Subject: Floor track with a six-axis arm, 150 a year

Hello,

We supply handling modules to machine builders, who fit them into their own production cells. We need a floor-mounted linear track that carries a six-axis robot arm between machines on both sides of it, delivered as one unit. We expect to take 150 a year.

The arm handles 10 kg at the tool flange and should reach at least 1.1 m from its upright axis to the flange face. The flange has to take tools made to ISO 9409-1-50-4-M6. The carriage needs at least 2.5 m of usable travel at 1 m/s, and must carry 500 kg in all: the arm plus whatever our customers add. It should return to a station within ±0.1 mm.

The track may take up 4.8 m by 0.9 m of floor, and the face that the arm stands on may be no more than 450 mm high. It is held down with M16 floor anchors. Our crane lifts 1,200 kg, so the complete unit has to stay below that.

The control cabinet stands apart. Supply is 230 V, with 6.7 kW of motors in all. Every cable from the cabinet must unplug at one end of the track, because the cells are built at our customers' works, taken apart and shipped.

The cells are indoors, dry, somewhat dusty, fenced, and run two shifts. Nobody will grease the track by hand every week; once a month is the most we can ask for. If power fails, no part of the arm may drop. If the control fails at full speed with the rated load, and the drive is still pushing, the carriage must stop at the end of the track without damage.

Please tell us openly where a target is tight.

Kind regards

# The design

**What has to be moved, and what has to be stopped**

The rated load is 500 kg. The carriage with its drive adds about 150 kg, so 650 kg moves at 1 m/s. That is ½ · 650 · 1² = 325 J. The track motor's rotor adds about 45 J, which makes 370 J. If the drive still pushes with its 4,200 N peak over a 50 mm buffer stroke, another 210 J comes in. At 1 m/s the end stops must therefore take 580 J. A drive that pushes on before it gets there can reach the motor's 3,000 rpm, or 1.25 m/s: 370 · 1.25² + 210 = 788 J.

For the arm the worst case is everything stretched out level, with 10 kg at the flange.

**A long axis at 1 m/s**

A ball screw is the first candidate. With a 40 mm lead it needs 1,500 rpm. A 3 m screw with a 36 mm core, simply supported, whirls at π/(2 · 3²) · 0.009 · √(E/ρ) ≈ 8 Hz, or about 490 rpm. It is out.

A rack and pinion has no such limit. A helical pinion of module 3 with 25 teeth travels 250 mm a turn, so 1 m/s needs 240 rpm, and 2,400 rpm at the motor through a 10:1 planetary reducer. The 2 kW servo gives 6.4 · 10 / 0.0398 ≈ 1,600 N at the rack before losses, and I rate it at 1,400 N. The rotor counts as another 90 kg or so, so the carriage accelerates at 1,400 / 740 = 1.9 m/s².

The rack lies on the inner side of one beam. It comes in four lengths, each set to a gauge rack and pinned. The drive plate's screw holes are 13 mm for M10, so a push screw can set the mesh before they are tightened.

**A bed that stays straight under a moving arm**

Two closed steel tubes, 180 x 100 x 6, stand 500 mm apart on centres. Open channels would twist more when the arm leans to one side. Five pairs of feet stand at 900 mm pitch. With all 6.4 kN on one beam at mid-span, the sag is 6,400 · 900³ / (48 · 210,000 · 13.1·10⁶) = 0.035 mm. Three pairs at 1,800 mm would save four feet but sag eight times as much, 0.28 mm.

Welding pulls the bed out of true, so the rails don't sit on the tubes. Flat pads are welded on, the bed is stress-relieved, and both pads are then milled in one plane and drilled in the same holding. One rail is the master: 25 eccentric clamps press it against a milled shoulder. The other is left loose until the carriage has run it parallel. Six flanged blocks of 38.7 kN each carry far more than the load, and are there for stiffness.

The carriage is a single steel plate, 950 x 620 x 24.5, ground on both faces. Six risers lift it over the guide covers.

**Stopping at the ends**

Two hydraulic buffers at each end take 620 J, enough for the 580 J but not for the 788 J. The mean force is then 788 / 0.05 = 15.8 kN, or 0.8 kN for each of the 20 floor anchors. Limit switches trip 100 mm before the buffers. At 4,200 N the drive needs 325 / 4,200 = 77 mm to stop, or 88 mm with the rotor's share, which leaves 12 mm for its reaction.

**Eight cables through a short loop**

The drag chain runs between the beams, where it obstructs neither served side. Its bend radius is 100 mm. A 150 mm radius would be kinder to the cables, but with the far buffers bottomed only 168 mm remain between the towed bracket and the end plate, and that loop needs 170.

The cables are therefore kept thin. The arm's power and signals are split over four 11 mm cables, which bend at 106 mm, or 9.6 diameters; cable rated for 7.5 is bought. A shelf in each link keeps the thick cables on the outside of the bend. Seven of the eight start at five sockets in a gasketed box under one end of the bed, and the earth at a stud in the same panel.

**The arm, axis by axis**

The first two axes each have a drive of the same design. A 1.5 kW servo stands 80 mm off the axis and turns a hollow 40:1 reducer through a 3:1 spur stage. A motor on the axis would be simpler, but would block the way for the harness, which climbs through the first axis.

- A1 only accelerates. Stretched out, the arm has about 36 kg m², so 410 Nm brings it to 150°/s in 0.23 s, or a little longer with the motor's own rotor.
- A2 holds 9.81 · (15 · 0.28 + 16 · 0.56 + 11 · 0.85 + 10 · 1.16) ≈ 335 Nm, using estimated link masses, against 410 rated.
- A3 holds about 90 Nm against 167. Its 750 W motor drives a 105:1 reducer directly.
- A4 and A5 see about 12 Nm with the wrist bent and the load's centre at the flange face, against 39 and 24. A5 reaches its rating with that centre some 120 mm further out.
- A6 has 7.8 Nm, enough for 10 kg held just under 80 mm off centre.

At these ratings the reducers set the limit, not the motors. All seven motors have spring brakes. Pins with polyurethane rings stop A1, A2 and A3 at 3° beyond the controller's limits.

**Making 150 a year**

Plates and covers along the bed are laser-cut, and folded where needed. The arm's base is cast iron and the turret ductile iron, both low down where weight costs little torque. The links beyond are sand-cast A356, tempered to T6 so that their threads bear the reducers' screws. A casting pattern suits this volume; dies for castings of this size would not be used enough. Only the drum, junction box and side covers are injection moulded. Gears are hobbed and case-hardened.

**Putting it together and keeping it running**

The bed is levelled first. Then come rack, rails and blocks, carriage plate, drive, chain, socket box, pump, covers and end plates. The arm is built up from its base. Two unevenly placed pins let the base go on one way only. Gauge holes across each arm joint restore its zero after a motor change.

An automatic pump with a 1.5 l tank oils the six blocks, and the rack through a felt gear. The arm's reducers are sealed and greased.

**Check against the brief**

- Travel: met, 2,756 mm between the switches.
- Speed 1 m/s: met, at 2,400 of the motor's 3,000 rpm.
- 500 kg on the carriage: met.
- 10 kg payload: met for holding, on estimated masses and with its centre within 100 mm of the flange face and 75 mm of the flange's axis; full-speed cycles are to be tested.
- Reach: met, 90 + 560 + 494 + 105 = 1,249 mm.
- Tool flange: met.
- Both sides: met, with a limit. A1 cannot point within 15° of straight out on the rack side. There the carriage has to stand up to 0.3 m to one side of the station.
- ±0.1 mm: to be tested. The reducer's 5 arcmin is 0.06 mm at the rack, plus the mesh play, so stations should be approached from one side.
- Floor space and height: met, 4,332 x 800 mm over the screw heads, and 402 mm.
- Mass: to be weighed. I budgeted 870 kg and the parts add up to about 990; both are under 1,200. The bed has no lifting eyes, so slings have to go round its beams. Four lifting lugs must be bolted on near the beams' ends, and the balance worked out with the arm folded.
- Supply: met, 230 V and 6.65 kW.
- Unplugging at one end: met.
- M16 anchors: met, in 18 mm holes. Their nuts need an open spanner, since the foot plate's edge is 12 mm from the anchor's axis and a socket would foul it.
- Runaway into the end: missed at 1.25 m/s. Even at 1 m/s the buffers have only 7% in hand, on estimated masses, and the two M10 screws between each struck riser and the carriage plate hold about 8 kN by friction (29 kN of preload each, at 0.14) against a mean of 5.8, or 7.9 at 1.25 m/s. It takes buffers of the same stroke for well over 394 J each, in larger stop blocks, and dowels between those risers and the plate; then the stop is to be tested.
- Power failure: brakes on every axis; the sag before they grip is to be tested.
- Monthly service: to be tested, since it depends on the oil rate.

Other weak spots: the feet level over only about 4 mm, so a rougher floor must be packed and grouted. The A356 castings depend on their T6 temper, for which our own shop has no step. They must be tempered outside and hardness-tested before machining. Peak thrust puts 4,200 · 0.0398 = 167 Nm on a reducer named for 150. On the buffers at 1.25 m/s the rotor's 90 kg adds 90 · (15,800 - 4,200) / 740 ≈ 1,400 N, which makes 5,600 · 0.0398 ≈ 223 Nm. The supplier must confirm the first for short peaks and the second for a rare stop. Rack and pinion have no guard of their own and rely on the fence. People also teach and clean inside it, so the pinion needs a fixed guard round its mesh.

**End stops, lifting and the open pinion**

The model that follows doesn't yet have the changes asked for at these three places. All three hold up its release, and no untempered casting may go into an arm.

design.py (build123d, millimetres) builds the pieces and their assembly, and ends with product, the parts list, where each made piece names the folder of its shop programs. Its other words: bodies: what moves as one, the first standing still; joins: how the copies of a body hold; joints: a tree, each at 0 in the pose drawn; stops: copies that meet at the end of a range; couples: gears, screws, belts and cables; cables: drawn only; order: each copy with the way it comes from, and how far; show: about six seconds of the product at work; stands: false if it is held, hung or bolted down; mounted: what a wall, door or bench holds; carries: the load of its use; yearly: how many are made in a year; spec: the ratings, loads, sizes and flows of such a product; drives: what moves each axis; tools: tool points with their payload; tolerances: datums, sizes and fits that matter, by piece. Part 1 of 5:

FILE: design.py
"""Seventh-axis floor track with a 10 kg six-axis arm. The bed runs along y; the rack is on the +x beam."""
import math
from functools import cache
from typing import NamedTuple

from build123d import *

UP = (Align.CENTER, Align.CENTER, Align.MIN)
DOWN = (Align.CENTER, Align.CENTER, Align.MAX)
CUT = Mode.SUBTRACT
SIDES = (-1, 1)
DRAFT = 1.5  # sand castings, degrees
GAUGE = 4, 5  # across each arm joint two such holes line up at the axis's zero, and take the pins of the mastering gauge
LEAD = 0.5  # lead-in on bores and spigots
EDGE_BREAK = 0.3  # on cut edges that a hand meets

# ---------------------------------------------------------------- threads and holes
PITCH = {3: 0.5, 4: 0.7, 5: 0.8, 6: 1, 8: 1.25, 10: 1.5, 12: 1.75, 16: 2}
CORE = {3: 2.5, 4: 3.3, 5: 4.2, 6: 5, 8: 6.8, 10: 8.5, 12: 10.2, 16: 14}
FINE = 1.5  # the pitch of glands, sockets and buffers
CLEAR = {3: 3.4, 4: 4.5, 5: 5.5, 6: 6.6, 8: 9, 10: 11, 12: 13.5, 16: 17.5}
HEAD = {3: (5.5, 2.5), 4: (7, 3), 5: (8.5, 4), 6: (10, 5), 8: (13, 6), 10: (16, 8), 12: (18, 10), 16: (24, 14)}  # ISO 4762: head, key
BUTTON = {4: (7.6, 2.2, 2.5), 5: (9.5, 2.75, 3), 6: (10.5, 3.3, 4), 8: (14, 4.4, 5)}  # ISO 7380: head, height, key
NUT = {6: (10, 5.2), 8: (13, 6.8), 12: (18, 6), 16: (24, 14.8)}  # across flats, height; M12 is the thin fine nut
SUNK = 2.24  # ISO 10642 head over thread
REAM_STOCK, REAM_RUN = 0.3, 2  # the drill is this much smaller and deeper than the reamer
DOWEL_FIT = 0.02  # a dowel's hole is this much under its size where it is pressed, and over where it slips


class Holes(NamedTuple):
    """A pattern of like holes: their mouths, and the way out of the metal."""
    at: list
    out: Vector
    d: float
    depth: float
    kind: str = "drill"  # drill, tap, ream, flat, or jig (reamed down to the drill's point)
    blind: bool = False
    head: tuple = ()  # counterbore: diameter, depth
    sink: float = 0  # 90 degree countersink
    fine: bool = False
    run_out: int = 3  # a blind thread's drill goes this many pitches deeper

    @property
    def pitch(self):
        return FINE if self.fine else PITCH[self.d]

    def seats(self, lift=0):
        """Where the screws' heads bear."""
        return [Location(Plane(p + self.out * (lift - (self.head[1] if self.head else 0)), z_dir=self.out)) for p in self.at]

    def facing(self, lift):
        """The seats of a pair of pins, with x along the line between them."""
        return [Location(Plane(p + self.out * lift, x_dir=self.at[1] - self.at[0], z_dir=self.out)) for p in self.at]

    def pilot(self):
        """Diameter and depth of the drill."""
        if self.kind == "tap":
            return self.d - FINE if self.fine else CORE[self.d], self.depth + self.run_out * self.pitch * self.blind
        if self.kind in ("ream", "jig"):
            return round(self.d - REAM_STOCK, 1), self.depth + REAM_RUN * self.blind * (self.kind == "ream")
        return self.d, self.depth


def x_holes(x, way, points, *size, **more):
    return Holes([Vector(x, y, z) for y, z in points], Vector(way, 0, 0), *size, **more)


def y_holes(y, way, points, *size, **more):
    return Holes([Vector(x, y, z) for x, z in points], Vector(0, way, 0), *size, **more)


def z_holes(z, way, points, *size, **more):
    return Holes([Vector(x, y, z) for x, y in points], Vector(0, 0, way), *size, **more)


def pierce(*patterns):
    """Cuts the patterns into the part that is being built."""
    for h in patterns:
        with Locations(*[Plane(p, z_dir=h.out) for p in h.at]):
            for d, depth in {(h.d, h.depth), h.pilot(), h.head or (h.d, h.depth)}:
                Cylinder(d / 2, depth, align=DOWN, mode=CUT)
            if h.kind == "jig" or h.kind == "drill" and h.blind:
                with Locations((0, 0, -h.depth)):
                    Cone(0, h.pilot()[0] / 2, 0.3 * h.pilot()[0], align=DOWN, mode=CUT)
            if h.sink:
                Cone(0, h.sink / 2, h.sink / 2, align=DOWN, mode=CUT)


def gauge_hole(r, angle, z, centre=(0, 0)):
    """A mastering hole in a rim round z."""
    return Holes([Vector(*polar(r, angle, centre), z)], Vector(*polar(1, angle)), *GAUGE, "jig", True)


def threads(*patterns):
    return [{"male": False, "d": h.d, "pitch": h.pitch, "from": tuple(p), "to": tuple(p - h.out * h.depth)} for h in patterns for p in h.at if h.kind == "tap"]


def stud(d, start, end, pitch=None):
    return [{"male": True, "d": d, "pitch": pitch or PITCH[d], "from": (0, 0, start), "to": (0, 0, end)}]


def polar(r, angle, centre=(0, 0)):
    return centre[0] + r * math.cos(math.radians(angle)), centre[1] + r * math.sin(math.radians(angle))


def ring(n, pcd, start=0, centre=(0, 0)):
    return [polar(pcd / 2, start + 360 * k / n, centre) for k in range(n)]


def row(n, pitch, middle=0):
    return [middle + (k - (n - 1) / 2) * pitch for k in range(n)]


def span(length, middle=0):
    return middle - length / 2, middle + length / 2


def grid(xs, ys):
    return [(x, y) for x in xs for y in ys]


def across(y, x=0, z=0):
    """A plane whose normal is +y."""
    return Plane((x, y, z), x_dir=(1, 0, 0), z_dir=(0, 1, 0))


def along(x, y=0, z=0):
    """A plane whose normal is +x."""
    return Plane((x, y, z), x_dir=(0, 1, 0), z_dir=(1, 0, 0))


def brick(x, y, z, mode=Mode.ADD):
    with Locations((sum(x) / 2, sum(y) / 2, sum(z) / 2)):
        Box(abs(x[1] - x[0]), abs(y[1] - y[0]), abs(z[1] - z[0]), mode=mode)


def turned(profile, on=Plane.XY, mode=Mode.ADD):
    """Revolves (diameter, height) points about the plane's normal."""
    with BuildSketch(Plane(on.origin, x_dir=on.x_dir, z_dir=-on.y_dir)) as half:
        Polygon(*[(d / 2, z) for d, z in profile], align=None)
    revolve(half.sketch, Axis(on.origin, on.z_dir), mode=mode)


def barrel(d, start, end, on=Plane.XY, mode=Mode.ADD):
    with Locations(on.offset(min(start, end))):
        Cylinder(d / 2, abs(end - start), align=UP, mode=mode)


def sink_bores(steps, top, on=Plane.XY):
    """Cuts stepped bores (diameter, floor) down from top, each with its lead-in."""
    profile = [(0, top)]
    for d, floor in steps:
        profile += [(d + 2 * LEAD, top), (d, top - LEAD), (d, floor)]
        top = floor
    turned([*profile, (0, top)], on, CUT)


class Fold(NamedTuple):
    """A folded section: the corners of the face that has the metal on its left, in a plane, and its length about that plane."""
    on: Plane
    corners: list
    t: float
    length: float


def fold_up(f, broken=False):
    """Adds the folded strip; each inside radius is one thickness."""
    pts = [Vector(p) for p in f.corners]
    ways = [(b - a).normalized() for a, b in zip(pts, pts[1:])]
    lefts = [Vector(-w.Y, w.X) * f.t for w in ways]
    back = [pts[0] + lefts[0], *(p + a + b for p, a, b in zip(pts[1:], lefts, lefts[1:])), pts[-1] + lefts[-1]]
    with BuildSketch(f.on) as section:
        Polygon(*[(p.X, p.Y) for p in pts + back[::-1]], align=None)
        for k, (a, b) in enumerate(zip(ways, ways[1:]), 1):
            inner, outer = (back[k], pts[k]) if a.cross(b).Z > 0 else (pts[k], back[k])
            fillet(section.vertices().sort_by_distance(outer)[0], 2 * f.t)
            fillet(section.vertices().sort_by_distance(inner)[0], f.t)
        if broken:  # too long for the tumbler: its free edges are broken by hand before painting
            chamfer([section.vertices().sort_by_distance(side[end])[0] for side in (pts, back) for end in (0, -1)], EDGE_BREAK)
    extrude(section.sketch, f.length / 2, both=True)


class Gear(NamedTuple):
    module: float
    teeth: int
    start: float  # the teeth run from start to end along z
    end: float
    backlash: float
    helix: float = 0

    @property
    def pitch(self):
        return self.module * self.teeth / math.cos(math.radians(self.helix))

    @property
    def tip(self):
        return self.pitch + 2 * self.module

    @property
    def twist(self):
        return math.degrees((self.end - self.start) * math.tan(math.radians(self.helix)) / (self.pitch / 2))


def toothed(g):
    """Adds an involute wheel, 20 degrees, with a tooth on +x at its lower face."""
    press = math.atan(math.tan(math.radians(20)) / math.cos(math.radians(g.helix)))
    base, root = g.pitch / 2 * math.cos(press), g.pitch / 2 - 1.25 * g.module
    involute = lambda r: math.tan(a := math.acos(min(base / r, 1))) - a
    half = lambda r: math.degrees(math.pi / (2 * g.teeth) - g.backlash / g.pitch + involute(g.pitch / 2) - involute(r))
    radii = [max(base, root) + (g.tip / 2 - max(base, root)) * (k / 5) ** 1.5 for k in range(6)]
    with BuildSketch(Plane.XY.offset(g.start)) as wheel:
        with BuildLine(mode=Mode.PRIVATE) as tooth:
            for s in SIDES:
                Spline(*[polar(r, s * half(r)) for r in radii])
                if root < base:
                    Line(polar(root, s * half(root)), polar(base, s * half(base)))
            CenterArc((0, 0), g.tip / 2, -half(g.tip / 2), 2 * half(g.tip / 2))
            CenterArc((0, 0), root, half(root), 360 / g.teeth - 2 * half(root))
        make_face([edge.rotate(Axis.Z, 360 * k / g.teeth) for k in range(g.teeth) for edge in tooth.edges()])
    if g.helix:
        add(Solid.extrude_linear_with_rotation(wheel.sketch.face(), (0, 0, 0), (0, 0, g.end - g.start), g.twist))
    else:
        extrude(wheel.sketch, g.end - g.start)


# ---------------------------------------------------------------- standard parts
def hex_socket(key, top, depth):
    with BuildSketch(Plane.XY.offset(top)) as socket:
        RegularPolygon(key / 2, 6, major_radius=False)
    extrude(socket.sketch, -depth, mode=CUT)


def shank(d, length):
    return [(0, -length), (d - 1, -length), (d, 0.5 - length)]


@cache
def make_cap_screw(d, length):
    head, key = HEAD[d]
    with BuildPart() as screw:
        turned([*shank(d, length), (d, 0), (head, 0), (head, 0.9 * d), (head - 0.2 * d, d), (0, d)])
        hex_socket(key, d, 0.55 * d)
    return screw.part


@cache
def make_button_screw(d, length):
    head, high, key = BUTTON[d]
    with BuildPart() as screw:
        turned([*shank(d, length), (d, 0), (head, 0), (head, 0.15 * high), (0.9 * head, 0.4 * high), (0.7 * head, 0.75 * high), (0.45 * head, high), (0, high)])
        hex_socket(key, high, 0.6 * high)
    return screw.part


@cache
def make_sunk_screw(d, length):
    with BuildPart() as screw:
        turned([*shank(d, length), (d, (1 - SUNK) * d / 2), (SUNK * d, 0), (0, 0)])
        hex_socket(HEAD[d][1] - 1 - (d > 8), 0, 0.4 * d)
    return screw.part


@cache
def make_set_screw(d, length):
    with BuildPart() as screw:
        turned([*shank(d, length), (d, 0), (0, 0)])
        hex_socket(d / 2, 0, 0.45 * d)
    return screw.part


@cache
def make_nut(d):
    flats, high = NUT[d]
    with BuildPart() as nut:
        with BuildSketch():
            RegularPolygon(flats / 2, 6, major_radius=False)
        extrude(amount=high)
        turned([(d, 0), (flats, 0), (1.2 * flats, 0.06 * flats), (1.2 * flats, high - 0.06 * flats), (flats, high), (d, high)], mode=Mode.INTERSECT)
    return nut.part


@cache
def make_washer(bore, outer, t):
    with BuildPart() as washer:
        turned([(bore, 0), (outer, 0), (outer, t), (bore, t)])
    return washer.part


@cache
def make_dowel(d, length):
    with BuildPart() as pin:
        barrel(d, 0, length)
        chamfer(pin.edges().filter_by(GeomType.CIRCLE), d / 10)
    return pin.part


DIAMOND_FIT = 0.02  # its head is ground f7, this much under its shank


def make_diamond_pin(d, length, seat):  # pressed in as far as its seat; its lands lie on y, so it gives 0.1 each way along x
    with BuildPart() as pin:
        add(make_dowel(d, length))
        with BuildSketch(mode=Mode.PRIVATE) as head:
            Polygon((0.4 * d, 0), (0, 0.6 * d), (-0.4 * d, 0), (0, -0.6 * d), align=None)
            Circle((d - DIAMOND_FIT) / 2, mode=Mode.INTERSECT)
        with BuildSketch(Plane.XY.offset(seat)):
            Circle(d)
            add(head.sketch, mode=CUT)
        extrude(amount=length, mode=CUT)
    return pin.part


def make_shaft_seal(d, outer, wide):  # DIN 3760 A, open to the grease on +z
    room = outer - d
    case = [(0.93, 0), (1, 0.1), (1, 0.9), (0.93, 1), (0.76, 1), (0.72, 0.95), (0.72, 0.28)]
    lip = [(0.3, 0.28), (0.25, 0.42), (0.41, 0.62), (0.36, 0.88), (0.3, 0.95), (0.23, 0.95), (0, 0.72), (0.2, 0.28), (0.22, 0)]
    with BuildPart() as seal:
        turned([*[(d + a * room, b * wide) for a, b in case], *[(d + 2 * a * wide, b * wide) for a, b in lip]])
    return seal.part


GLANDS_SOLD = {12: (14, 19, 6), 16: (18, 21, 6), 20: (24, 24, 7)}  # EN 62444: across flats, height, thread's length


def make_cable_gland(d, bore):  # drawn shut on its cable
    flats, high, thread = GLANDS_SOLD[d]
    with BuildPart() as gland:
        turned([*shank(d, thread), (d, 0), (flats - 1, 0), (flats - 1, 0.8 * high), (0.8 * flats, 0.95 * high), (0.7 * flats, high), (0, high)])
        for start, end in ((0, 0.24), (0.4, 0.75)):  # the body's and the dome nut's flats
            with BuildSketch(Plane.XY.offset(start * high)):
                RegularPolygon(flats / 2, 6, major_radius=False)
            extrude(amount=(end - start) * high)
        barrel(bore, -thread, high, mode=CUT)
        barrel(bore + 1, -thread, 0.24 * high, mode=CUT)
    return gland.part


class Clamp(NamedTuple):
    """A split cable clamp on z = 0, with its screw at the origin and its leads along x."""
    long: float
    across: tuple
    high: float
    rise: float
    leads: tuple  # offset and diameter of each
    screw: int

    def hole(self):
        return z_holes(self.high, 1, [(0, 0)], CLEAR[self.screw], self.high)


def make_cable_clamp(c):
    with BuildPart() as clamp:
        brick(span(c.long), c.across, (0, c.high))
        fillet(clamp.edges().filter_by(Axis.Z), 2)
        for y, d in c.leads:
            barrel(d, -c.long, c.long, along(0, y, c.rise), CUT)
        pierce(c.hole())
    return clamp.part


class Trailing(NamedTuple):
    """A cable that runs through the drag chain."""
    d: float
    gland: int  # its thread
    at: tuple  # the gland's place in the socket box's lid
    lane: float  # x in the chain, where it is tied to the combs at both ends; the ties are left out
    storey: float


O_CORD, O_SEAT = 1.5, (4, -1.2)  # a step round a spigot, over its diameter and deep: 20% squeeze, 74% fill


def make_o_ring(bore):
    with BuildPart() as seal:
        Torus((bore + O_CORD) / 2, O_CORD / 2)
    return seal.part


class Servo(NamedTuple):
    """A flanged robot servo with a short, sealed shaft, brake, absolute encoder and two angled plugs: flange face on z = 0, shaft toward +z, sockets on +y. Inside"""
    name: str
    side: float
    length: float
    corner: float  # diameter over the corners
    flange: float
    pilot: float
    pilot_h: float
    pcd: float
    screw: int
    shaft: float
    shaft_l: float
    key: tuple  # width, height over the shaft
    socket: float  # heights
    plug: float
    leads: int  # they leave toward this side of x; 0: the sockets stand on the rear face, and they leave toward +y
    grams: float

    def bolts(self, centre=(0, 0), turn=0):
        return ring(4, self.pcd, 45 + turn, centre)

    def socket_at(self, k):
        """The mouth of the power (0) or the encoder (1) socket, with x along the plug's lead."""
        if not self.leads:
            return Plane((SIDES[k] * 0.16 * self.side, 0, -self.length - self.socket), x_dir=(0, 1, 0), z_dir=(0, 0, -1))
        return Plane((0, self.side / 2 + self.socket, -self.length * (0.62, 0.88)[k]), x_dir=(self.leads, 0, 0), z_dir=(0, 1, 0))

    def plug_size(self):
        return 0.26 * self.side, 0.12 * self.length

    def lead_at(self, out=0):
        """Where the lead leaves a plug."""
        return self.plug_size()[0] / 2 + 0.4 * self.plug + out, 0, self.plug / 2


SERVO_130 = Servo("AC servo motor 130 frame 2 kW 6.4 N m 3000 rpm 230 V, 24 V brake, absolute encoder, thermal protector", 130, 175, 165, 12, 110, 5, 145, 8, 22, 45, (8, 3), 20, 24, 1, 8400)
SERVO_110 = Servo("AC servo motor 110 frame 1.5 kW 4.8 N m 3000 rpm 230 V, 24 V brake, absolute encoder, thermal protector", 110, 172, 143, 10, 95, 5, 130, 8, 19, 33, (6, 2.5), 18, 24, -1, 6200)
SERVO_80 = Servo("AC servo motor 80 frame 750 W 2.4 N m 3000 rpm 230 V, 24 V brake, absolute encoder, thermal protector", 80, 130, 104, 8, 70, 3, 90, 6, 19, 35, (6, 2.5), 6, 12, -1, 3000)
SERVO_60 = Servo("AC servo motor 60 frame 400 W 1.27 N m 5000 rpm 230 V, 24 V brake, absolute encoder, thermal protector", 60, 118, 80, 7, 50, 3, 70, 4, 14, 30, (5, 2), 6, 11, -1, 1600)
SERVO_40 = Servo("AC servo motor 40 frame 100 W 0.32 N m 6000 rpm 230 V, 24 V brake, absolute encoder, thermal protector", 40, 98, 53, 5, 30, 2.5, 46, 3, 8, 20, (3, 1.2), 3, 9, 0, 650)
STACK, BRAKE_END = 0.54, 0.78  # where the winding and the brake end, as parts of a servo's length
BORE_PLAY, KEY_PLAY = 0.02, 0.3  # of a hub on its shaft, and over its key
MILLED_PLAY = 0.12  # on seats too wide for the boring head
GAP = 0.3  # running gap inside bought units


def servo_shell(s, start, end, side):
    """A length of the square case, with the corners scalloped for the screws."""
    with BuildSketch(Plane.XY.offset(start)) as case:
        Rectangle(side, side)
        Circle(s.corner / 2, mode=Mode.INTERSECT)
        with Locations(*s.bolts()):
            RectangleRounded(HEAD[s.screw][0] + 4, HEAD[s.screw][0] + 4, s.screw / 2, mode=CUT)
    extrude(case.sketch, end - start)


def servo_socket(s, k):
    with Locations(s.socket_at(k)):
        Box(*s.plug_size(), s.socket + (0.06 * s.side if s.leads else 1), align=DOWN)


@cache
def make_servo_plug(s):
    long, wide = s.plug_size()
    with BuildPart() as plug:
        Box(long, wide, s.plug, align=UP)
        fillet(plug.edges().filter_by(Axis.Y).group_by(Axis.Z)[-1].sort_by(Axis.X)[0], s.plug / 2)
        barrel(0.8 * s.plug, 0, s.lead_at()[0], along(0, 0, s.plug / 2))  # its gland
    return plug.part


@cache
def make_servo_stator(s):
    with BuildPart() as stator:
        with BuildSketch():
            Rectangle(s.side, s.side)
            Circle(s.corner / 2, mode=Mode.INTERSECT)
            with Locations(*s.bolts()):
                Circle(CLEAR[s.screw] / 2, mode=CUT)
        extrude(amount=-s.flange)
        servo_shell(s, -STACK * s.length, -s.flange, s.side - 2)
        turned([(0, 0), (s.pilot, 0), (s.pilot, s.pilot_h - LEAD), (s.pilot - 2 * LEAD, s.pilot_h), (0, s.pilot_h)])
        barrel(0.52 * s.side + 2 * GAP, -s.length, -s.flange - 4, mode=CUT)
        barrel(s.shaft + 3.1, -s.length, s.pilot_h, mode=CUT)
    return stator.part


@cache
def make_servo_rotor(s):
    tail, neck, stack = 0.12 * s.side, s.shaft + 3, -STACK * s.length + GAP
    with BuildPart() as rotor:
        turned([(0, -0.92 * s.length), (tail, -0.92 * s.length), (tail, stack), (0.52 * s.side, stack), (0.52 * s.side, -s.flange - 4 - GAP), (neck, -s.flange - 4 - GAP),
                (neck, s.pilot_h + 1), (s.shaft, s.pilot_h + 1), (s.shaft, s.shaft_l - LEAD), (s.shaft - 2 * LEAD, s.shaft_l), (0, s.shaft_l)])
        brick((0, s.shaft / 2 + s.key[1]), (-s.key[0] / 2, s.key[0] / 2), (s.pilot_h + 3, s.shaft_l - 2))
    return rotor.part


@cache
def make_servo_brake(s):
    with BuildPart() as brake:
        servo_shell(s, -BRAKE_END * s.length, -STACK * s.length, s.side)
        if s.leads:
            servo_socket(s, 0)
        turned([(0.4 * s.side, -0.74 * s.length), (0.7 * s.side, -0.74 * s.length), (0.7 * s.side, -0.64 * s.length), (0.4 * s.side, -0.64 * s.length)], Plane.XY.offset(-0.04 * s.length), CUT)  # the coil's room
        barrel(0.12 * s.side + 0.1, -s.length, 0, mode=CUT)
    return brake.part


@cache
def make_servo_encoder(s):
    with BuildPart() as encoder:
        servo_shell(s, -s.length, -BRAKE_END * s.length, 0.92 * s.side)
        for k in (1,) if s.leads else (0, 1):
            servo_socket(s, k)
        barrel(0.6 * s.side, -0.95 * s.length, -BRAKE_END * s.length, mode=CUT)
    return encoder.part


class Reducer(NamedTuple):
    """A sealed reducer with its own main bearing: flange seat on z = 0, output toward +z."""
    name: str
    outer: float
    flange: float
    pcd: float
    count: int
    screw: int
    body: float  # spigot, h7
    depth: float
    top: float
    out_d: float  # output pilot, h7
    out_z: float
    out_pcd: float
    out_count: int
    out_screw: int
    pin: tuple  # the output's dowel: diameter, length
    shaft: float
    bore: float
    in_z: float
    grams: float
    motor: Servo = None  # it bolts to the back

    def bolts(self, centre=(0, 0), turn=0):
        return ring(self.count, self.pcd, 180 / self.count + turn, centre)

    def out_bolts(self, centre=(0, 0)):
        return ring(self.out_count, self.out_pcd, 0, centre)

    def out_holes(self):
        return z_holes(self.out_z, 1, self.out_bolts(), self.out_screw, 2 * self.out_screw, "tap")

    def pin_at(self, centre=(0, 0)):
        """A dowel between two of the output's screws clocks the link. It is pressed into the link and slips into the output, so no press bears on the main bearing."""
        return [polar(self.out_pcd / 2, 180 / self.out_count, centre)]

    def pin_hole(self):
        d, length = self.pin
        return z_holes(self.out_z, 1, self.pin_at(), d + DOWEL_FIT, length - d, "ream")

    def pin_fit(self):
        """The dowel's hole in the link."""
        return self.pin[0] - DOWEL_FIT

    def pin_seat(self):
        """How deep it sits there."""
        d, length = self.pin
        return length - d + LEAD

    def motor_holes(self):
        return z_holes(-self.depth, -1, self.motor.bolts(), self.motor.screw, 2.5 * self.motor.screw, "tap")


RV_BIG = Reducer("cycloidal reducer, hollow, size 42, 40 to 1, 412 N m, with main bearings and seal", 190, 22, 175, 12, 8, 160, 25, 32, 134, 40, 108, 6, 10, (8, 20), 70, 44, -30, 10500)
RV_ELBOW = Reducer("cycloidal reducer, size 20, 105 to 1, 167 N m, with main bearings, seal and motor flange", 145, 18, 133, 8, 6, 122, 28, 26, 100, 32, 72, 6, 8, (6, 16), 34, 0, -23.5, 5200, SERVO_80)
WAVE_ROLL = Reducer("strain wave reducer, hollow, frame 25, 50 to 1, 39 N m, with crossed roller bearing", 115, 9, 102, 8, 4, 90, 27, 17, 76, 21, 57, 8, 4, (4, 10), 42, 27, -33, 2050)
WAVE_BEND = Reducer("strain wave reducer, flat, frame 17, 100 to 1, 24 N m, with crossed roller bearing and input shaft", 84, 7, 74, 8, 3, 64, 11, 16, 46, 20, 30, 6, 4, (4, 10), 20, 0, -12, 680)
WAVE_TOOL = Reducer("strain wave reducer, frame 14, 80 to 1, 7.8 N m, with crossed roller bearing and motor flange", 66, 10, 59, 6, 3, 52, 22, 17, 44, 22, 22, 4, 4, (3, 8), 18, 0, -18, 520, SERVO_40)
INPUT_HOLES = {RV_BIG: z_holes(RV_BIG.in_z, -1, ring(6, 57), 5, 12, "tap"), WAVE_ROLL: z_holes(WAVE_ROLL.in_z, -1, ring(6, 34.5), 3, 8, "tap")}
BEND_STUB = 15  # the A5 input carries a pulley like the motor's


def keyed_bore(s, start, end):
    """Cuts the bore and keyway for a servo's shaft."""
    barrel(s.shaft + BORE_PLAY, start, end, mode=CUT)
    brick((0, s.shaft / 2 + s.key[1] + KEY_PLAY), span(s.key[0] + BORE_PLAY), (start, end), CUT)


@cache
def make_reducer_case(r):
    with BuildPart() as case:
        turned([(0, -r.depth), (r.body - 2 * LEAD, -r.depth), (r.body - 0.02, LEAD - r.depth), (r.body - 0.02, 0), (r.outer, 0), (r.outer, r.flange), (r.body - 0.02, r.flange),
                (r.body - 0.02, r.top - LEAD), (r.body - 2 * LEAD, r.top), (0, r.top)])
        pierce(z_holes(r.flange, 1, r.bolts(), CLEAR[r.screw], r.flange))
        barrel(r.out_d + 0.1, -r.depth / 3, r.top, mode=CUT)
        barrel(r.shaft + 0.1, -r.depth, 0, mode=CUT)
        if r.motor:
            barrel(r.motor.pilot + 0.04, -r.depth, r.motor.pilot_h + 0.5 - r.depth, mode=CUT)
            pierce(r.motor_holes())
    return case.part


@cache
def make_reducer_output(r):
    with BuildPart() as output:
        barrel(r.out_d - 0.02, GAP - r.depth / 3, r.out_z)
        chamfer(output.edges().filter_by(GeomType.CIRCLE), LEAD)
        barrel(r.shaft + 0.1, -r.depth, r.out_z - 2 * r.out_screw - 2, mode=CUT)
        if r.bore:
            barrel(r.bore, 0, r.out_z, mode=CUT)
        pierce(r.out_holes(), r.pin_hole())
    return output.part


@cache
def make_reducer_input(r):
    with BuildPart() as shaft:
        barrel(r.shaft - 0.02, r.in_z, r.out_z - 2 * r.out_screw - 2 - GAP)
        chamfer(shaft.edges().filter_by(GeomType.CIRCLE), LEAD)
        if r.bore:
            barrel(r.bore, r.in_z, r.out_z, mode=CUT)
            pierce(INPUT_HOLES[r])
        elif r.motor:
            keyed_bore(r.motor, r.in_z, r.motor.shaft_l + 1 - r.depth)
        else:
            barrel(SERVO_60.shaft, r.in_z - BEND_STUB, r.in_z)
            brick((0, SERVO_60.shaft / 2 + SERVO_60.key[1]), (-SERVO_60.key[0] / 2, SERVO_60.key[0] / 2), (r.in_z - BEND_STUB + 1, r.in_z - 1))
    return shaft.part


# ================================================================ the track
BED_L, END_T, FLANGE_T = 4300, 20, 20
BED_END = BED_L / 2 - END_T  # inner face of an end plate
BEAM_L = 2 * (BED_END - FLANGE_T)
BEAM_W, BEAM_H, BEAM_WALL, BEAM_R = 100, 180, 6, 12
BEAM_X, BEAM_Z = 250, 112  # middle across, underside
BEAM_IN, BEAM_OUT, BEAM_TOP = BEAM_X - BEAM_W / 2, BEAM_X + BEAM_W / 2, BEAM_Z + BEAM_H
FEET = row(5, 900)
CROSS, CROSS_WALL = 100, 5  # square tube at each pair of feet
STIFFENER, STIFFENER_T = 55, 8
# The pads are stitch-welded from both sides with the rest of the frame. Once that is stress-relieved, they are milled in one plane and drilled in the same holding.
PAD_X, PAD_T = (172, 282), 15.5
PAD_TOP = BEAM_TOP + PAD_T
SHEET = 2

FOOT_L, FOOT_X, FOOT_T = 220, (212, 362), 20
FOOT_SCREW_X, FOOT_SCREW_Y = 334, 72
GUSSET_H, GUSSET_T, GUSSET_TOE = 72, 12, 8
FLOOR_L, FLOOR_X, FLOOR_T, ANCHOR_X, ANCHOR_Y = 250, (295, 400), 15, 374, 104  # the screws level over 4 mm; a rougher floor is packed and grouted
SPLICE_L, SPLICE_H, SPLICE_T, SPLICE_Y, SPLICE_PITCH = 104, 108, 10, 2054, 43
SOLE_L, SOLE_T = 104, 10

END_W, END_Z, END_R = 620, (105, 375), 18
NOTCH_W, NOTCH_Z, NOTCH_R = 120, 213, 10
END_BOLTS = grid([268], [141, 230])
STOP_BOLTS = grid([245, 288], [322])
STOP_T, STOP_AT = 25, (222, 354)
STOP_OUTLINE = [(201, 312), (297, 312), (297, 340), (243, 340), (243, 375), (201, 375)]
# A pair of hydraulic buffers takes 620 J. The rated load brings 370 J at 1 m/s, and the drive's peak thrust 210 J more over the stroke.
BUFFER_D, BUFFER_L, BUFFER_STROKE, BUFFER_ROD, BUFFER_HEAD = 33, 189, 50, 10, (25, 13)
STRIKE_W, STRIKE_Z, STRIKE_T, STRIKE_BOLTS = 38, (-16, 22), 8, grid(row(2, 22), [14])  # about the buffer's axis; it shields the block's end cap
STOP_FACE = BED_END - BUFFER_L

# Size 30 profile rail with flanged blocks, ISO 12090
RAIL_L, RAIL_W, RAIL_H, RAIL_WAIST = 4000, 28, 26, 20.5
RAIL_SCREWS, RAIL_SINK = row(50, 80), 12
BLOCK_H, BLOCK_GAP, BLOCK_W, BLOCK_BODY, BLOCK_FLANGE, BLOCK_L, BLOCK_STEEL = 42, 6, 90, 58, 16, 97.4, 70
BLOCK_BOLT_X, BLOCK_BOLT_Y = 36, 26
BLOCKS = (-460, -20, 350)  # the rear pair bottoms its buffers before the drag chain runs out
# The far rail is the master: eccentric clamps press it against its shoulder. The near rail floats in its holes until the carriage has run it parallel.
CLAMPS, CLAMP_W, CLAMP_T, CLAMP_THROW, CLAMP_STUD = row(25, 160), 16, 4.8, 0.8, 12
CLAMP_X = BEAM_X - (RAIL_W + CLAMP_W) / 2
RISER_L, RISER_H, RISER_FOOT, RISER_X, RISER_WEB = 100, 27.5, 15, (-47, 47), -9  # x from the rail's middle
RISER_Z = PAD_TOP + BLOCK_H
STRIKE_Y = BLOCKS[0] - RISER_L / 2, BLOCKS[-1] + RISER_L / 2
TRAVEL = tuple(s * (STOP_FACE - STRIKE_T) - y for s, y in zip(SIDES, STRIKE_Y))

LENGTHS, LENGTH_L = row(4, 1060), 1060  # rack, rack strip and guide shield come in four lengths
RACK_SIDE, RACK_X, RACK_BOLT_X, RACK_BOLTS = 29, 168, 184, row(8, 125)  # RACK_X: the pitch line
PINION = Gear(3, 25, 0, 27, 0.1, 19.528)  # 250 mm a turn
RACK_PITCH = math.pi * PINION.pitch / PINION.teeth
RACK_BACK = RACK_X - PINION.module + RACK_SIDE
# Each length lies against its shoulder, is slid to a gauge rack across its joint, screwed down and pinned.
RACK_L, RACK_PINS, RACK_PIN = LENGTH_L - 0.6, row(2, 500), 8
SHOULDERS, SHOULDER = (RACK_BACK, BEAM_X + RAIL_W / 2), (18, 4)  # datum shoulders on the far pad, for the rack and the master rail
STRIP_TOP, STRIP_BOLT_Z, STRIP_BOLTS = 342, 322, row(3, 375)

COVER_Z, COVER_LIP, COVER_BOLT_Z, COVER_L = (227, 370), 245, 241, 846  # five butted lengths for the 1250 brake
COVERS, COVER_BOLTS = row(5, COVER_L), row(2, COVER_L / 2)
BEARER, BEARER_WALL, CHAIN_X = 60, 5, -48
TRAY_Z, TRAY_TOP, TRAY_W, TRAY_L = BEAM_Z + CROSS + BEARER, 330, 140, 1020
TRAYS, TRAY_BOLTS = row(4, TRAY_L), row(2, 700)
BEARER_L = 4 * TRAY_L
CHAIN_W, CHAIN_H, CHAIN_R, CHAIN_PITCH, CHAIN_SIDE, CHAIN_BAR = 120, 40, 100, 60, 9, (26, 4)
CHAIN_FIXED, CHAIN_TOWED, CHAIN_LINKS = -2040, 335, 72  # its ends along the bed, and the links between its end brackets
CHAIN_Z, CHAIN_POST, CHAIN_BOLT_X, CHAIN_BOLT_Y = TRAY_Z + SHEET, 18, 51, 22
CHAIN_SHELF, SHELF_Z, STOREYS = (12, 2), 2.5, (-6, 7.5)  # a shelf in each link parts the thick cables from the thin; heights from the pins toward the loop's centre
CHAIN_LOOP = (CHAIN_FIXED + CHAIN_TOWED + CHAIN_LINKS * CHAIN_PITCH - math.pi * CHAIN_R) / 2 + 2 * CHAIN_BOLT_Y  # the loop's centre
# The sockets sit in the floor of a closed box under the bearer's end, and the cables leave it through glands in its lid.
INLET_W, INLET_H, INLET_WALL, INLET_Y, INLET_OPEN = 200, 70, 5, -2022, 164  # square tube
PANEL_W, PANEL_T, PANEL_BOLTS = INLET_W + 10, 5, [p for p in grid(row(3, 89), row(3, 89)) if any(p)]
GASKET_T, GASKET_SET = 3, 2  # foam, free and squeezed
LID_Z, LID_BOLTS, GLAND_Y = 2 * PANEL_T + GASKET_SET + INLET_H, grid([0], [10, 70]), (-78, -48)  # from the panel's underside and middle
SOCKETS = [(-70, -45), (64, -54), (64, -4)]  # track sensors, motor and encoder
# The chain's cables are continuous-flex PUR, rated for a moving bend of 7.5 diameters
THICK_CABLES, THICK_D, LANE_W, TWIN = ("A1 and A2", "A3 to A6", "arm signals", "wrist signals", "motor"), 11, 12.5, row(2, 12)  # TWIN: a pair in its clamp or grip
TRAILING = {"earth": Trailing(4, 12, (-82, GLAND_Y[1]), -68.5, STOREYS[1]), "sensors": Trailing(6, 16, (-76, GLAND_Y[0]), -62.5, STOREYS[1]), "encoder": Trailing(7, 16, (80, GLAND_Y[1]), -10, STOREYS[1]),
            **{name: Trailing(THICK_D, 20, (x, GLAND_Y[0]), lane, STOREYS[0]) for name, x, lane in zip(THICK_CABLES, row(5, 31, 13), row(5, LANE_W, -37))}}
FLAG_X, FLAG_L, FLAG_T, FLAG_Y = (-193, -169), 160, 8, (LENGTHS[0] + 250, LENGTHS[-1] + 250)

DECK_W, DECK_Y, DECK_T, DECK_R = 620, (-520, 430), 24.5, 25  # milled and ground on both faces from a 30 plate
DECK_UNDER = RISER_Z + RISER_H
DECK_TOP = DECK_UNDER + DECK_T
DECK_BAY = (25, 190, 335)  # cut back between the chain and the far guide
ARM_AT, ARM_FOOT = (80, -185), 190
ARM_DOWELS = [(-175, -135), (175, 125)]  # a round and a diamond pin, unevenly placed so that the arm goes on one way only
CABLE_WAY, HARNESS_HOLE, TOW_SLOT = (100, 70, 15), (25, ARM_AT[1]), (-17, 275)  # in the deck; the first lies under the A1 grease plugs
CABLE_WAYS, TRIM_T, TRIM_LIP = [Location((*HARNESS_HOLE, 0), 90), Location((*TOW_SLOT, 0))], 2, 3
LEADS_AT, LEAD_CLAMP = (170, 280), Clamp(20, span(40), 16, 8, ((-10, 11), (10, 7)), 6)  # for the track motor's two leads
DRIVE_AT, DRIVE_SHIFT = (RACK_X - PINION.pitch / 2, 105), 12  # the drive stands over the rack, as close behind the arm's base as it can
DRIVE_PLATE = ((-95, 95), (-64, 125), 15)
DRIVE_BOLTS, DRIVE_WELL = grid([-80, 80], [-45, 100]), ((-72, 60), (-60, 118))
PLANET_L, PLANET_PILOT, PLANET_NOSE, PLANET_PCD, PLANET_SHAFT, PLANET_KEY = 95, 110, 50, 130, 32, (10, 3)
PLANET_Z, PINION_Z = DECK_TOP + DRIVE_PLATE[2], PAD_TOP + 1
PINION_HUB, PINION_HUB_D, END_WASHER_T = 46, 56, 6
FELT = Gear(3, 16, 0, 22, 0.4, PINION.helix)  # oils the rack
FELT_AT = (RACK_X - FELT.pitch / 2 - DRIVE_AT[0], 90)
PUSH_W, PUSH_L, PUSH_H, PUSH_GAP = 20, 70, 20, 14
PUSH_X = DRIVE_AT[0] + DRIVE_PLATE[0][0] - PUSH_GAP - PUSH_W / 2
BRACKET_T = 4
PUMP_BACK, PUMP_WALL_X, PUMP_WALL_H, CHEEK_L = 325, (-266, -72), 168, 78
TANK, TANK_Z, LID, TIMER = (136, 96, 124), 16, (166, 105, 16), (92, 80, 52)
TOW_Y, TOW_Z = 396, CHAIN_Z + 2 * CHAIN_R
OVERRUN = 100
SENSOR_X, SENSOR_L, SENSOR_GAP, SENSOR_SHELF = sum(FLAG_X) / 2, 36, 2, 338
SENSOR_Y, SENSOR_Z = [flag - end - s * (FLAG_L / 2 - OVERRUN) for s, flag, end in zip(SIDES, FLAG_Y, TRAVEL)], PAD_TOP + SHEET + FLAG_T + SENSOR_GAP
MANIFOLD_AT, MANIFOLD = (80, 275), (80, 30, 20)
# Under the deck: clamps for the arm's four cables, clips for the oil tubes, and the box that the pump and the limit switches plug into.
DECK_CLAMP, DECK_CLAMPS = Clamp(20, span(60), 30, 15, tuple((pair + x, THICK_D) for pair in row(2, 32) for x in TWIN), 6), grid([29], [90, -60])
OIL_CLIP, OIL_X, OIL_Y = Clamp(10, (-5, 21), 8, 4, ((8.5, 4), (13, 4), (17.5, 4)), 4), 183, 246.5  # the rows of its screws along and across the bed
OIL_CLIPS = [(s * OIL_X, y, s * 90) for s in SIDES for y in (-110, -290)] + [(s * 130, OIL_Y, 0) for s in SIDES]
SENSOR_BOX, SENSOR_BOX_AT, SENSOR_PLUG = (32, 70, 22), (-160, 160), (10, 22)
SENSOR_PORTS = [*[Plane((0, s * SENSOR_BOX[1] / 2, -SENSOR_BOX[2] / 2), z_dir=(0, s, 0)) for s in SIDES], *[along(SENSOR_BOX[0] / 2, y, -SENSOR_BOX[2] / 2) for y in row(2, 24)]]

BEAM_HOLES = x_holes(BEAM_W / 2, 1, [(y + b, COVER_BOLT_Z - BEAM_Z - BEAM_H / 2) for y in COVERS for b in COVER_BOLTS], 6, BEAM_WALL, "tap")
BEAM_VENT = x_holes(BEAM_W / 2, 1, [(0, 175 - BEAM_Z - BEAM_H / 2)], 10, BEAM_WALL)
PAD_RAIL = z_holes(PAD_T, 1, grid([BEAM_X], RAIL_SCREWS), 8, PAD_T, "tap")
PAD_RACK = z_holes(PAD_T, 1, [(RACK_BOLT_X, y + b) for y in LENGTHS for b in RACK_BOLTS], 8, PAD_T, "tap")
PAD_CLAMP = z_holes(PAD_T, 1, grid([CLAMP_X], CLAMPS), 6, PAD_T, "tap")
PAD_PINS = z_holes(PAD_T, 1, [(RACK_BOLT_X, y + p) for y in LENGTHS for p in RACK_PINS], RACK_PIN - DOWEL_FIT, PAD_T, "ream")
BEARER_TRAY = z_holes(BEARER / 2, 1, [(0, y + b) for y in TRAYS for b in TRAY_BOLTS], 5, BEARER_WALL, "tap")
BEARER_LID = z_holes(-BEARER / 2, -1, [(x, INLET_Y + y) for x, y in LID_BOLTS], 5, BEARER_WALL, "tap")
FLANGE_HOLES = z_holes(FLANGE_T, 1, END_BOLTS, 16, FLANGE_T, "tap")
FOOT_STUDS = z_holes(FOOT_T, 1, grid([FOOT_SCREW_X], [-FOOT_SCREW_Y, FOOT_SCREW_Y]), CLEAR[16], FOOT_T)
FOOT_JACK = z_holes(FOOT_T, 1, [(FOOT_SCREW_X, 0)], 16, FOOT_T, "tap")
FLOOR_STUDS = z_holes(FLOOR_T, 1, grid([FOOT_SCREW_X], [-FOOT_SCREW_Y, FOOT_SCREW_Y]), 16, FLOOR_T, "tap")
FLOOR_ANCHORS = z_holes(FLOOR_T, 1, grid([ANCHOR_X], [-ANCHOR_Y, ANCHOR_Y]), 18, FLOOR_T)
SPLICE_HOLES = z_holes(SPLICE_T, 1, grid(row(3, SPLICE_PITCH), row(3, SPLICE_PITCH)), 8, SPLICE_T, "tap")
END_HOLES = z_holes(END_T, 1, [(s * x, z) for s in SIDES for x, z in END_BOLTS], CLEAR[16], END_T)
END_STOPS = z_holes(END_T, 1, [(s * x, z) for s in SIDES for x, z in STOP_BOLTS], 8, END_T, "tap")
END_SPARE = z_holes(END_T, 1, [(-250, 356)], 6, END_T, "tap")  # on one side only, and left empty
STOP_HOLES = z_holes(STOP_T, 1, STOP_BOLTS, CLEAR[8], STOP_T)
STOP_THREAD = z_holes(STOP_T, 1, [STOP_AT], BUFFER_D, STOP_T, "tap", fine=True)
STRIKE_HOLES = z_holes(STRIKE_T, 1, STRIKE_BOLTS, CLEAR[5], STRIKE_T, sink=11.5)
RACK_HOLES = z_holes(RACK_SIDE / 2, 1, grid([RACK_BOLT_X - RACK_X], RACK_BOLTS), 10, RACK_SIDE, head=(15, 9))  # oversize for M8
RACK_DOWELS = z_holes(RACK_SIDE / 2, 1, grid([RACK_BOLT_X - RACK_X], RACK_PINS), RACK_PIN + DOWEL_FIT, RACK_SIDE, "ream")
RACK_STRIP = x_holes(RACK_BACK - RACK_X, 1, grid(STRIP_BOLTS, [STRIP_BOLT_Z - PAD_TOP - RACK_SIDE / 2]), 4, 9, "tap", True)
RISER_THROUGH = z_holes(RISER_H, 1, grid([-BLOCK_BOLT_X], [-BLOCK_BOLT_Y, BLOCK_BOLT_Y]), CLEAR[10], RISER_H)
RISER_SUNK = z_holes(RISER_FOOT, 1, grid([BLOCK_BOLT_X], [-BLOCK_BOLT_Y, BLOCK_BOLT_Y]), CLEAR[10], RISER_FOOT, head=(17.5, 10.5))
RISER_STRIKE = [y_holes(s * RISER_L / 2, s, [(STOP_AT[0] - BEAM_X + x, STOP_AT[1] - RISER_Z + z) for x, z in STRIKE_BOLTS], 5, 10, "tap", True) for s in SIDES]
BLOCK_HOLES = z_holes(BLOCK_H, 1, grid([-BLOCK_BOLT_X, BLOCK_BOLT_X], [-BLOCK_BOLT_Y, BLOCK_BOLT_Y]), 10, BLOCK_FLANGE, "tap")
FLAG_HOLES = z_holes(FLAG_T, 1, grid([-RACK_BOLT_X], RACK_BOLTS[3:5]), CLEAR[8], FLAG_T, sink=18)
PANEL_HOLES, RIM_HOLES = z_holes(0, -1, PANEL_BOLTS, CLEAR[5], PANEL_T), z_holes(0, -1, PANEL_BOLTS, 5, PANEL_T, "tap")
PANEL_EARTH, DECK_EARTH = z_holes(PANEL_T, 1, [(-70, 40)], 5, PANEL_T, "tap"), z_holes(DECK_T, 1, [(-50, 215)], 5, 12, "tap", True)
PANEL_SOCKETS = z_holes(0, -1, SOCKETS, 20, PANEL_T, "tap", fine=True)

LID_HOLES = z_holes(0, -1, LID_BOLTS, CLEAR[5], PANEL_T)
LID_GLANDS = {d: z_holes(PANEL_T, 1, [c.at for c in TRAILING.values() if c.gland == d], d, PANEL_T, "tap", fine=True) for d in GLANDS_SOLD}

COVER = Fold(Plane.XZ, [(COVER_LIP, COVER_Z[1] - SHEET), (BEAM_OUT, COVER_Z[1] - SHEET), (BEAM_OUT, COVER_Z[0])], SHEET, COVER_L)
COVER_HOLES = x_holes(BEAM_OUT + SHEET, 1, grid(COVER_BOLTS, [COVER_BOLT_Z]), CLEAR[6], SHEET)
STRIP = Fold(Plane.XZ, [(RACK_X - 6, STRIP_TOP - SHEET), (RACK_BACK, STRIP_TOP - SHEET), (RACK_BACK, PAD_TOP + SHOULDER[1] + 2)], SHEET, LENGTH_L)
STRIP_HOLES = x_holes(RACK_BACK + SHEET, 1, grid(STRIP_BOLTS, [STRIP_BOLT_Z]), CLEAR[4], SHEET)
SHIELD = Fold(Plane.XZ, [(-199, STRIP_TOP - 2), (-199, PAD_TOP), (-169, PAD_TOP)], SHEET, LENGTH_L)  # inner strip of the near guide
SHIELD_HOLES = z_holes(PAD_TOP + SHEET, 1, grid([-RACK_BOLT_X], RACK_BOLTS), CLEAR[8], SHEET)
TRAY = Fold(Plane.XZ, [(-TRAY_W / 2, TRAY_TOP), (-TRAY_W / 2, TRAY_Z), (TRAY_W / 2, TRAY_Z), (TRAY_W / 2, TRAY_TOP)], SHEET, TRAY_L)
TRAY_HOLES = z_holes(CHAIN_Z, 1, grid([0], TRAY_BOLTS), CLEAR[5], SHEET)
TRAY_CHAIN = z_holes(CHAIN_Z, 1, grid([-CHAIN_BOLT_X, CHAIN_BOLT_X], [CHAIN_BOLT_Y - TRAY_L / 2]), CLEAR[6], SHEET)
CHAIN_HOLES = [z_holes(z + CHAIN_H, 1, grid([-CHAIN_BOLT_X, CHAIN_BOLT_X], [y + CHAIN_BOLT_Y]), CLEAR[6], CHAIN_H) for y, z in ((CHAIN_FIXED, CHAIN_Z), (CHAIN_TOWED, TOW_Z))]
TOW = Fold(Plane.YZ, [(CHAIN_TOWED, TOW_Z - BRACKET_T), (TOW_Y - BRACKET_T, TOW_Z - BRACKET_T), (TOW_Y - BRACKET_T, DECK_TOP), (DECK_Y[1] + 2, DECK_TOP)], BRACKET_T, CHAIN_W + 6)
TOW_FEET = z_holes(DECK_TOP + BRACKET_T, 1, grid([-40, 40], [DECK_Y[1] - 12]), CLEAR[6], BRACKET_T)
TOW_CHAIN = z_holes(TOW_Z, 1, grid([-CHAIN_BOLT_X, CHAIN_BOLT_X], [CHAIN_TOWED + CHAIN_BOLT_Y]), CLEAR[6], BRACKET_T)
PUMP_WALL = Fold(Plane.YZ, [(PUMP_BACK - 95, 0), (PUMP_BACK + BRACKET_T, 0), (PUMP_BACK + BRACKET_T, PUMP_WALL_H)], BRACKET_T, PUMP_WALL_X[1] - PUMP_WALL_X[0])
PUMP_WALL_AT = Pos(sum(PUMP_WALL_X) / 2, 0, DECK_TOP)
PUMP_FEET = z_holes(BRACKET_T, 1, grid([-72, 72], [PUMP_BACK - 78, PUMP_BACK - 28]), CLEAR[6], BRACKET_T)
PUMP_BOLT_Z = TANK_Z + TANK[2] + LID[2] / 2
PUMP_WALL_HOLES = y_holes(PUMP_BACK + BRACKET_T, 1, grid([-60, 60], [PUMP_BOLT_Z]), CLEAR[6], BRACKET_T)
PUMP_SPARE = y_holes(PUMP_BACK + BRACKET_T, 1, grid([-60, 60], [30]), 12, BRACKET_T)  # left empty
PUMP_HOLES = y_holes(PUMP_BACK, 1, grid([-60, 60], [PUMP_BOLT_Z]), 6, 14, "tap")
SENSOR_ARM = Fold(Plane.YZ, [(-75, DECK_UNDER - 3), (-25, DECK_UNDER - 3), (-25, SENSOR_SHELF - 3), (15, SENSOR_SHELF - 3)], 3, FLAG_X[1] - FLAG_X[0])
SENSOR_FEET = z_holes(DECK_UNDER - 3, -1, grid([0], [-64, -44]), CLEAR[6], 3)
SENSOR_HOLES = z_holes(SENSOR_SHELF, 1, [(0, 0)], 12.5, 3)
MANIFOLD_HOLES = z_holes(-MANIFOLD[2], -1, grid([-32, 32], [0]), CLEAR[6], MANIFOLD[2])
SENSOR_BOX_HOLES = z_holes(-SENSOR_BOX[2], -1, grid([0], row(2, 50)), CLEAR[4], SENSOR_BOX[2])
PUSH_FEET = z_holes(PUSH_H, 1, grid([0], [-23, 23]), CLEAR[8], PUSH_H)
PUSH_THREAD = x_holes(-PUSH_W / 2, -1, [(0, 9)], 8, PUSH_W, "tap")
DRIVE_FLANGE = z_holes(0, -1, ring(4, PLANET_PCD, 45), CLEAR[8], DRIVE_PLATE[2], head=(14.5, 8.5))
DRIVE_FELT = z_holes(DRIVE_PLATE[2], 1, [FELT_AT], 10, DRIVE_PLATE[2], "tap")
DRIVE_SLOTS = z_holes(DRIVE_PLATE[2], 1, DRIVE_BOLTS, 13, DRIVE_PLATE[2])  # oversize, to set the mesh
PLANET_FRONT = z_holes(0, -1, ring(4, PLANET_PCD, 45), 8, 16, "tap")
PLANET_BACK = z_holes(PLANET_L, 1, SERVO_130.bolts(), 8, 18, "tap")
COLLAR_D, COLLAR_Z, COLLAR_SLIT, COLLAR_BOLT = 44, (PLANET_L - 22, PLANET_L - 6), 1.5, (-15.5, PLANET_L - 14)  # the input's clamp on the motor's shaft
COLLAR_CLEAR = y_holes(COLLAR_D / 2, 1, [COLLAR_BOLT], CLEAR[4], COLLAR_D / 2, head=(8, 16))
COLLAR_THREAD = y_holes(-COLLAR_SLIT / 2, 1, [COLLAR_BOLT], 4, 16, "tap")
PLANET_TIP = PINION_Z - PLANET_Z + 0.5
PLANET_END = z_holes(PLANET_TIP, -1, [(0, 0)], 10, 24, "tap")


def on_deck(patterns, place, z=DECK_T):
    """The deck's tapped holes under a bracket's clearance holes."""
    size = {c: d for d, c in CLEAR.items()}[patterns.d]
    return z_holes(z, 1 if z else -1, [(p.X + place[0], p.Y + place[1]) for p in patterns.at], size, 14, "tap", True)


DECK_RISERS = z_holes(DECK_T, 1, [(s * (BEAM_X - BLOCK_BOLT_X), y + t * BLOCK_BOLT_Y) for s in SIDES for y in BLOCKS for t in SIDES], CLEAR[10], DECK_T, head=(17.5, 10.5))
DECK_TAPS = [z_holes(DECK_T, 1, grid(row(2, 2 * ARM_FOOT, ARM_AT[0]), row(2, 2 * ARM_FOOT, ARM_AT[1])), 16, DECK_T, "tap"),
             z_holes(DECK_T, 1, [(DRIVE_AT[0] + x, DRIVE_AT[1] + y) for x, y in DRIVE_BOLTS], 10, DECK_T, "tap"),
             on_deck(PUSH_FEET, (PUSH_X, DRIVE_AT[1])), on_deck(PUMP_FEET, (sum(PUMP_WALL_X) / 2, 0)), on_deck(TOW_FEET, (CHAIN_X, 0)),
             on_deck(LEAD_CLAMP.hole(), LEADS_AT), on_deck(MANIFOLD_HOLES, MANIFOLD_AT, 0), DECK_EARTH, on_deck(SENSOR_BOX_HOLES, SENSOR_BOX_AT, 0),
             *[on_deck(DECK_CLAMP.hole(), at, 0) for at in DECK_CLAMPS], *[on_deck(OIL_CLIP.hole(), at, 0) for at in OIL_CLIPS],
             *[on_deck(SENSOR_FEET._replace(at=[-s * p for p in SENSOR_FEET.at]), (SENSOR_X, y), 0) for s, y in zip(SIDES, SENSOR_Y)]]
DECK_DOWELS = z_holes(DECK_T, 1, [(ARM_AT[0] + x, ARM_AT[1] + y) for x, y in ARM_DOWELS], 10 - DOWEL_FIT, DECK_T, "ream")


def tube(w, h, wall, r, length):
    with BuildSketch(Plane.XZ) as section:
        RectangleRounded(w, h, r)
        RectangleRounded(w - 2 * wall, h - 2 * wall, r - wall, mode=CUT)
    extrude(section.sketch, length / 2, both=True)


def make_beam():
    with BuildPart() as beam:
        tube(BEAM_W, BEAM_H, BEAM_WALL, BEAM_R, BEAM_L)
        pierce(BEAM_HOLES, BEAM_VENT)
    return beam.part


CROSS_VENT = z_holes(-CROSS / 2, -1, [(0, 0)], 8, CROSS_WALL)


def make_cross_member():
    with BuildPart() as member:
        tube(CROSS, CROSS, CROSS_WALL, 2 * CROSS_WALL, 2 * BEAM_IN)
        pierce(CROSS_VENT)
    return member.part


def make_tray_bearer():
    with BuildPart() as bearer:
        tube(BEARER, BEARER, BEARER_WALL, 2 * BEARER_WALL, BEARER_L)
        pierce(BEARER_TRAY, BEARER_LID)
    return bearer.part


def pad_with(*patterns, shoulders=()):
    with BuildPart() as pad:
        brick(PAD_X, span(BEAM_L), (0, PAD_T))
        for x in shoulders:
            brick((x, x + SHOULDER[0]), span(BEAM_L), (PAD_T, PAD_T + SHOULDER[1]))
        pierce(*patterns)
    return pad.part


def make_rail_pad():  # for the master rail and the rack
    return pad_with(PAD_RAIL, PAD_RACK, PAD_CLAMP, PAD_PINS, shoulders=SHOULDERS)


def make_near_rail_pad():  # for the floating rail and the shield
    return pad_with(PAD_RAIL, PAD_RACK)


def gusset(foot, height, t):
    with BuildSketch() as web:
        Polygon((0, 0), (foot, 0), (foot, GUSSET_TOE), (GUSSET_TOE / 2, height), (0, height), align=None)
    extrude(web.sketch, t)


def make_stiffener():
    with BuildPart() as plate:
        gusset(STIFFENER, STIFFENER, STIFFENER_T)
    return plate.part


def make_gusset():
    with BuildPart() as plate:
        gusset(FOOT_X[1] - BEAM_OUT, GUSSET_H, GUSSET_T)
    return plate.part


def plate(x, y, t, r):
    with BuildSketch() as outline:
        with Locations((sum(x) / 2, sum(y) / 2)):
            RectangleRounded(x[1] - x[0], y[1] - y[0], r)
    extrude(outline.sketch, t)


def make_beam_flange():
    with BuildPart() as flange:
        plate((BEAM_IN, BEAM_OUT), (BEAM_Z, BEAM_TOP), FLANGE_T, BEAM_R)
        pierce(FLANGE_HOLES)
    return flange.part


def make_foot_plate():
    with BuildPart() as foot:
        plate(FOOT_X, span(FOOT_L), FOOT_T, 2)
        pierce(FOOT_STUDS, FOOT_JACK)
    return foot.part


def make_floor_plate():
    with BuildPart() as floor:
        plate(FLOOR_X, span(FLOOR_L), FLOOR_T, 6)
        pierce(FLOOR_STUDS, FLOOR_ANCHORS)
    return floor.part


def make_splice_pad():  # takes the fish plate to a next length of bed
    with BuildPart() as pad:
        plate(span(SPLICE_L), span(SPLICE_H), SPLICE_T, 2)
        pierce(SPLICE_HOLES)
    return pad.part


def make_sole_pad():  # datum under each beam end
    with BuildPart() as pad:
        plate((BEAM_IN, BEAM_OUT + SPLICE_T), span(SOLE_L), SOLE_T, 2)
    return pad.part


def make_end_plate():
    with BuildPart() as end:
        with BuildSketch() as outline:
            with Locations((0, sum(END_Z) / 2)):
                RectangleRounded(END_W, END_Z[1] - END_Z[0], END_R)
            with Locations((0, END_Z[1])):
                Rectangle(NOTCH_W, 2 * (END_Z[1] - NOTCH_Z), mode=CUT)
            fillet(outline.vertices().filter_by(lambda v: abs(v.X) < NOTCH_W), NOTCH_R)
        extrude(amount=END_T)
        pierce(END_HOLES, END_STOPS, END_SPARE)
    return end.part


def make_stop_block():
    with BuildPart() as block:
        with BuildSketch() as outline:
            Polygon(*STOP_OUTLINE, align=None)
            fillet(outline.vertices(), 5)
        extrude(amount=STOP_T)
        pierce(STOP_HOLES, STOP_THREAD)
    return block.part


def make_buffer():  # threaded all along, and screwed home against the end plate
    length = BUFFER_L - BUFFER_STROKE - BUFFER_HEAD[1]
    with BuildPart() as buffer:
        barrel(BUFFER_D, 0, length)
        chamfer(buffer.edges().filter_by(GeomType.CIRCLE), 1)
        with Locations(*[(s * BUFFER_D / 2, 0, length - 25) for s in SIDES]):  # spanner flats
            Box(3, BUFFER_D, 16, mode=CUT)
        barrel(BUFFER_ROD + 0.1, 20, length, mode=CUT)
    return buffer.part


def make_buffer_rod():
    head, high = BUFFER_HEAD
    with BuildPart() as rod:
        barrel(BUFFER_ROD, 21 + BUFFER_STROKE, BUFFER_L)
        barrel(head, BUFFER_L - high, BUFFER_L)
        chamfer(rod.faces().sort_by(Axis.Z)[-1].edges(), 1)
    return rod.part


def make_strike_plate():
    with BuildPart() as strike:
        plate(span(STRIKE_W), STRIKE_Z, STRIKE_T, 3)
        pierce(STRIKE_HOLES)
    return strike.part


def rail_section(length, play):
    w, n, h = RAIL_W / 2 + play, RAIL_WAIST / 2 + play, RAIL_H
    half = [(w, -play), (w, h * 0.45), (n, h * 0.58), (n, h * 0.68), (w, h * 0.8), (w, h * 0.95 + play), (w - h * 0.05, h + play)]
    with BuildPart() as bar:
        with BuildSketch(Plane.XZ):
            Polygon(*half, *[(-x, z) for x, z in half[::-1]], align=None)
        extrude(amount=length / 2, both=True)
    return bar.part


def make_rail():
    with BuildPart() as rail:
        add(rail_section(RAIL_L, 0))
        pierce(z_holes(RAIL_H, 1, grid([0], RAIL_SCREWS), CLEAR[8], RAIL_H, head=(14, RAIL_SINK)))
    return rail.part


def make_guide_block():
    with BuildPart() as block:
        brick(span(BLOCK_BODY), span(BLOCK_STEEL), (BLOCK_GAP, BLOCK_H))
        brick(span(BLOCK_W), span(BLOCK_STEEL), (BLOCK_H - BLOCK_FLANGE, BLOCK_H))
        chamfer(block.edges().filter_by(Axis.Y).group_by(Axis.Z)[-1], LEAD)
        brick(span(BLOCK_BODY - 2), span(BLOCK_L), (BLOCK_GAP, BLOCK_H - 2))  # end caps with seals and scrapers
        add(rail_section(BLOCK_L, 0.05), mode=CUT)
        pierce(BLOCK_HOLES)
    return block.part


CLAMP_CAM = [(0, 0), (8, 0), (8, 1.8), (11, 1.8), (11, CLAMP_T), (0, CLAMP_T)]  # the screw's head, off its thread by the throw


def make_rail_clamp():  # a brass hexagon that the cam pushes sideways; drawn at half its stroke
    with BuildPart() as clamp:
        with BuildSketch(Plane((0, CLAMP_THROW, 0))):
            RegularPolygon(CLAMP_W / 2, 6, major_radius=False, rotation=30)
        extrude(amount=CLAMP_T)
        turned([(d and d + 0.06, z) for d, z in CLAMP_CAM], Plane((0, CLAMP_THROW, 0)), CUT)
    return clamp.part


def make_clamp_screw():
    with BuildPart() as screw:
        turned([*shank(6, CLAMP_STUD), (6, 0), (0, 0)])
        turned(CLAMP_CAM, Plane((0, CLAMP_THROW, 0)))
        hex_socket(4, CLAMP_T, 3)
    return screw.part


def make_riser():
    with BuildPart() as riser:
        brick(RISER_X, span(RISER_L), (0, RISER_FOOT))
        brick((RISER_X[0], RISER_WEB), span(RISER_L), (0, RISER_H))
        pierce(RISER_THROUGH, RISER_SUNK, *RISER_STRIKE)
    return riser.part
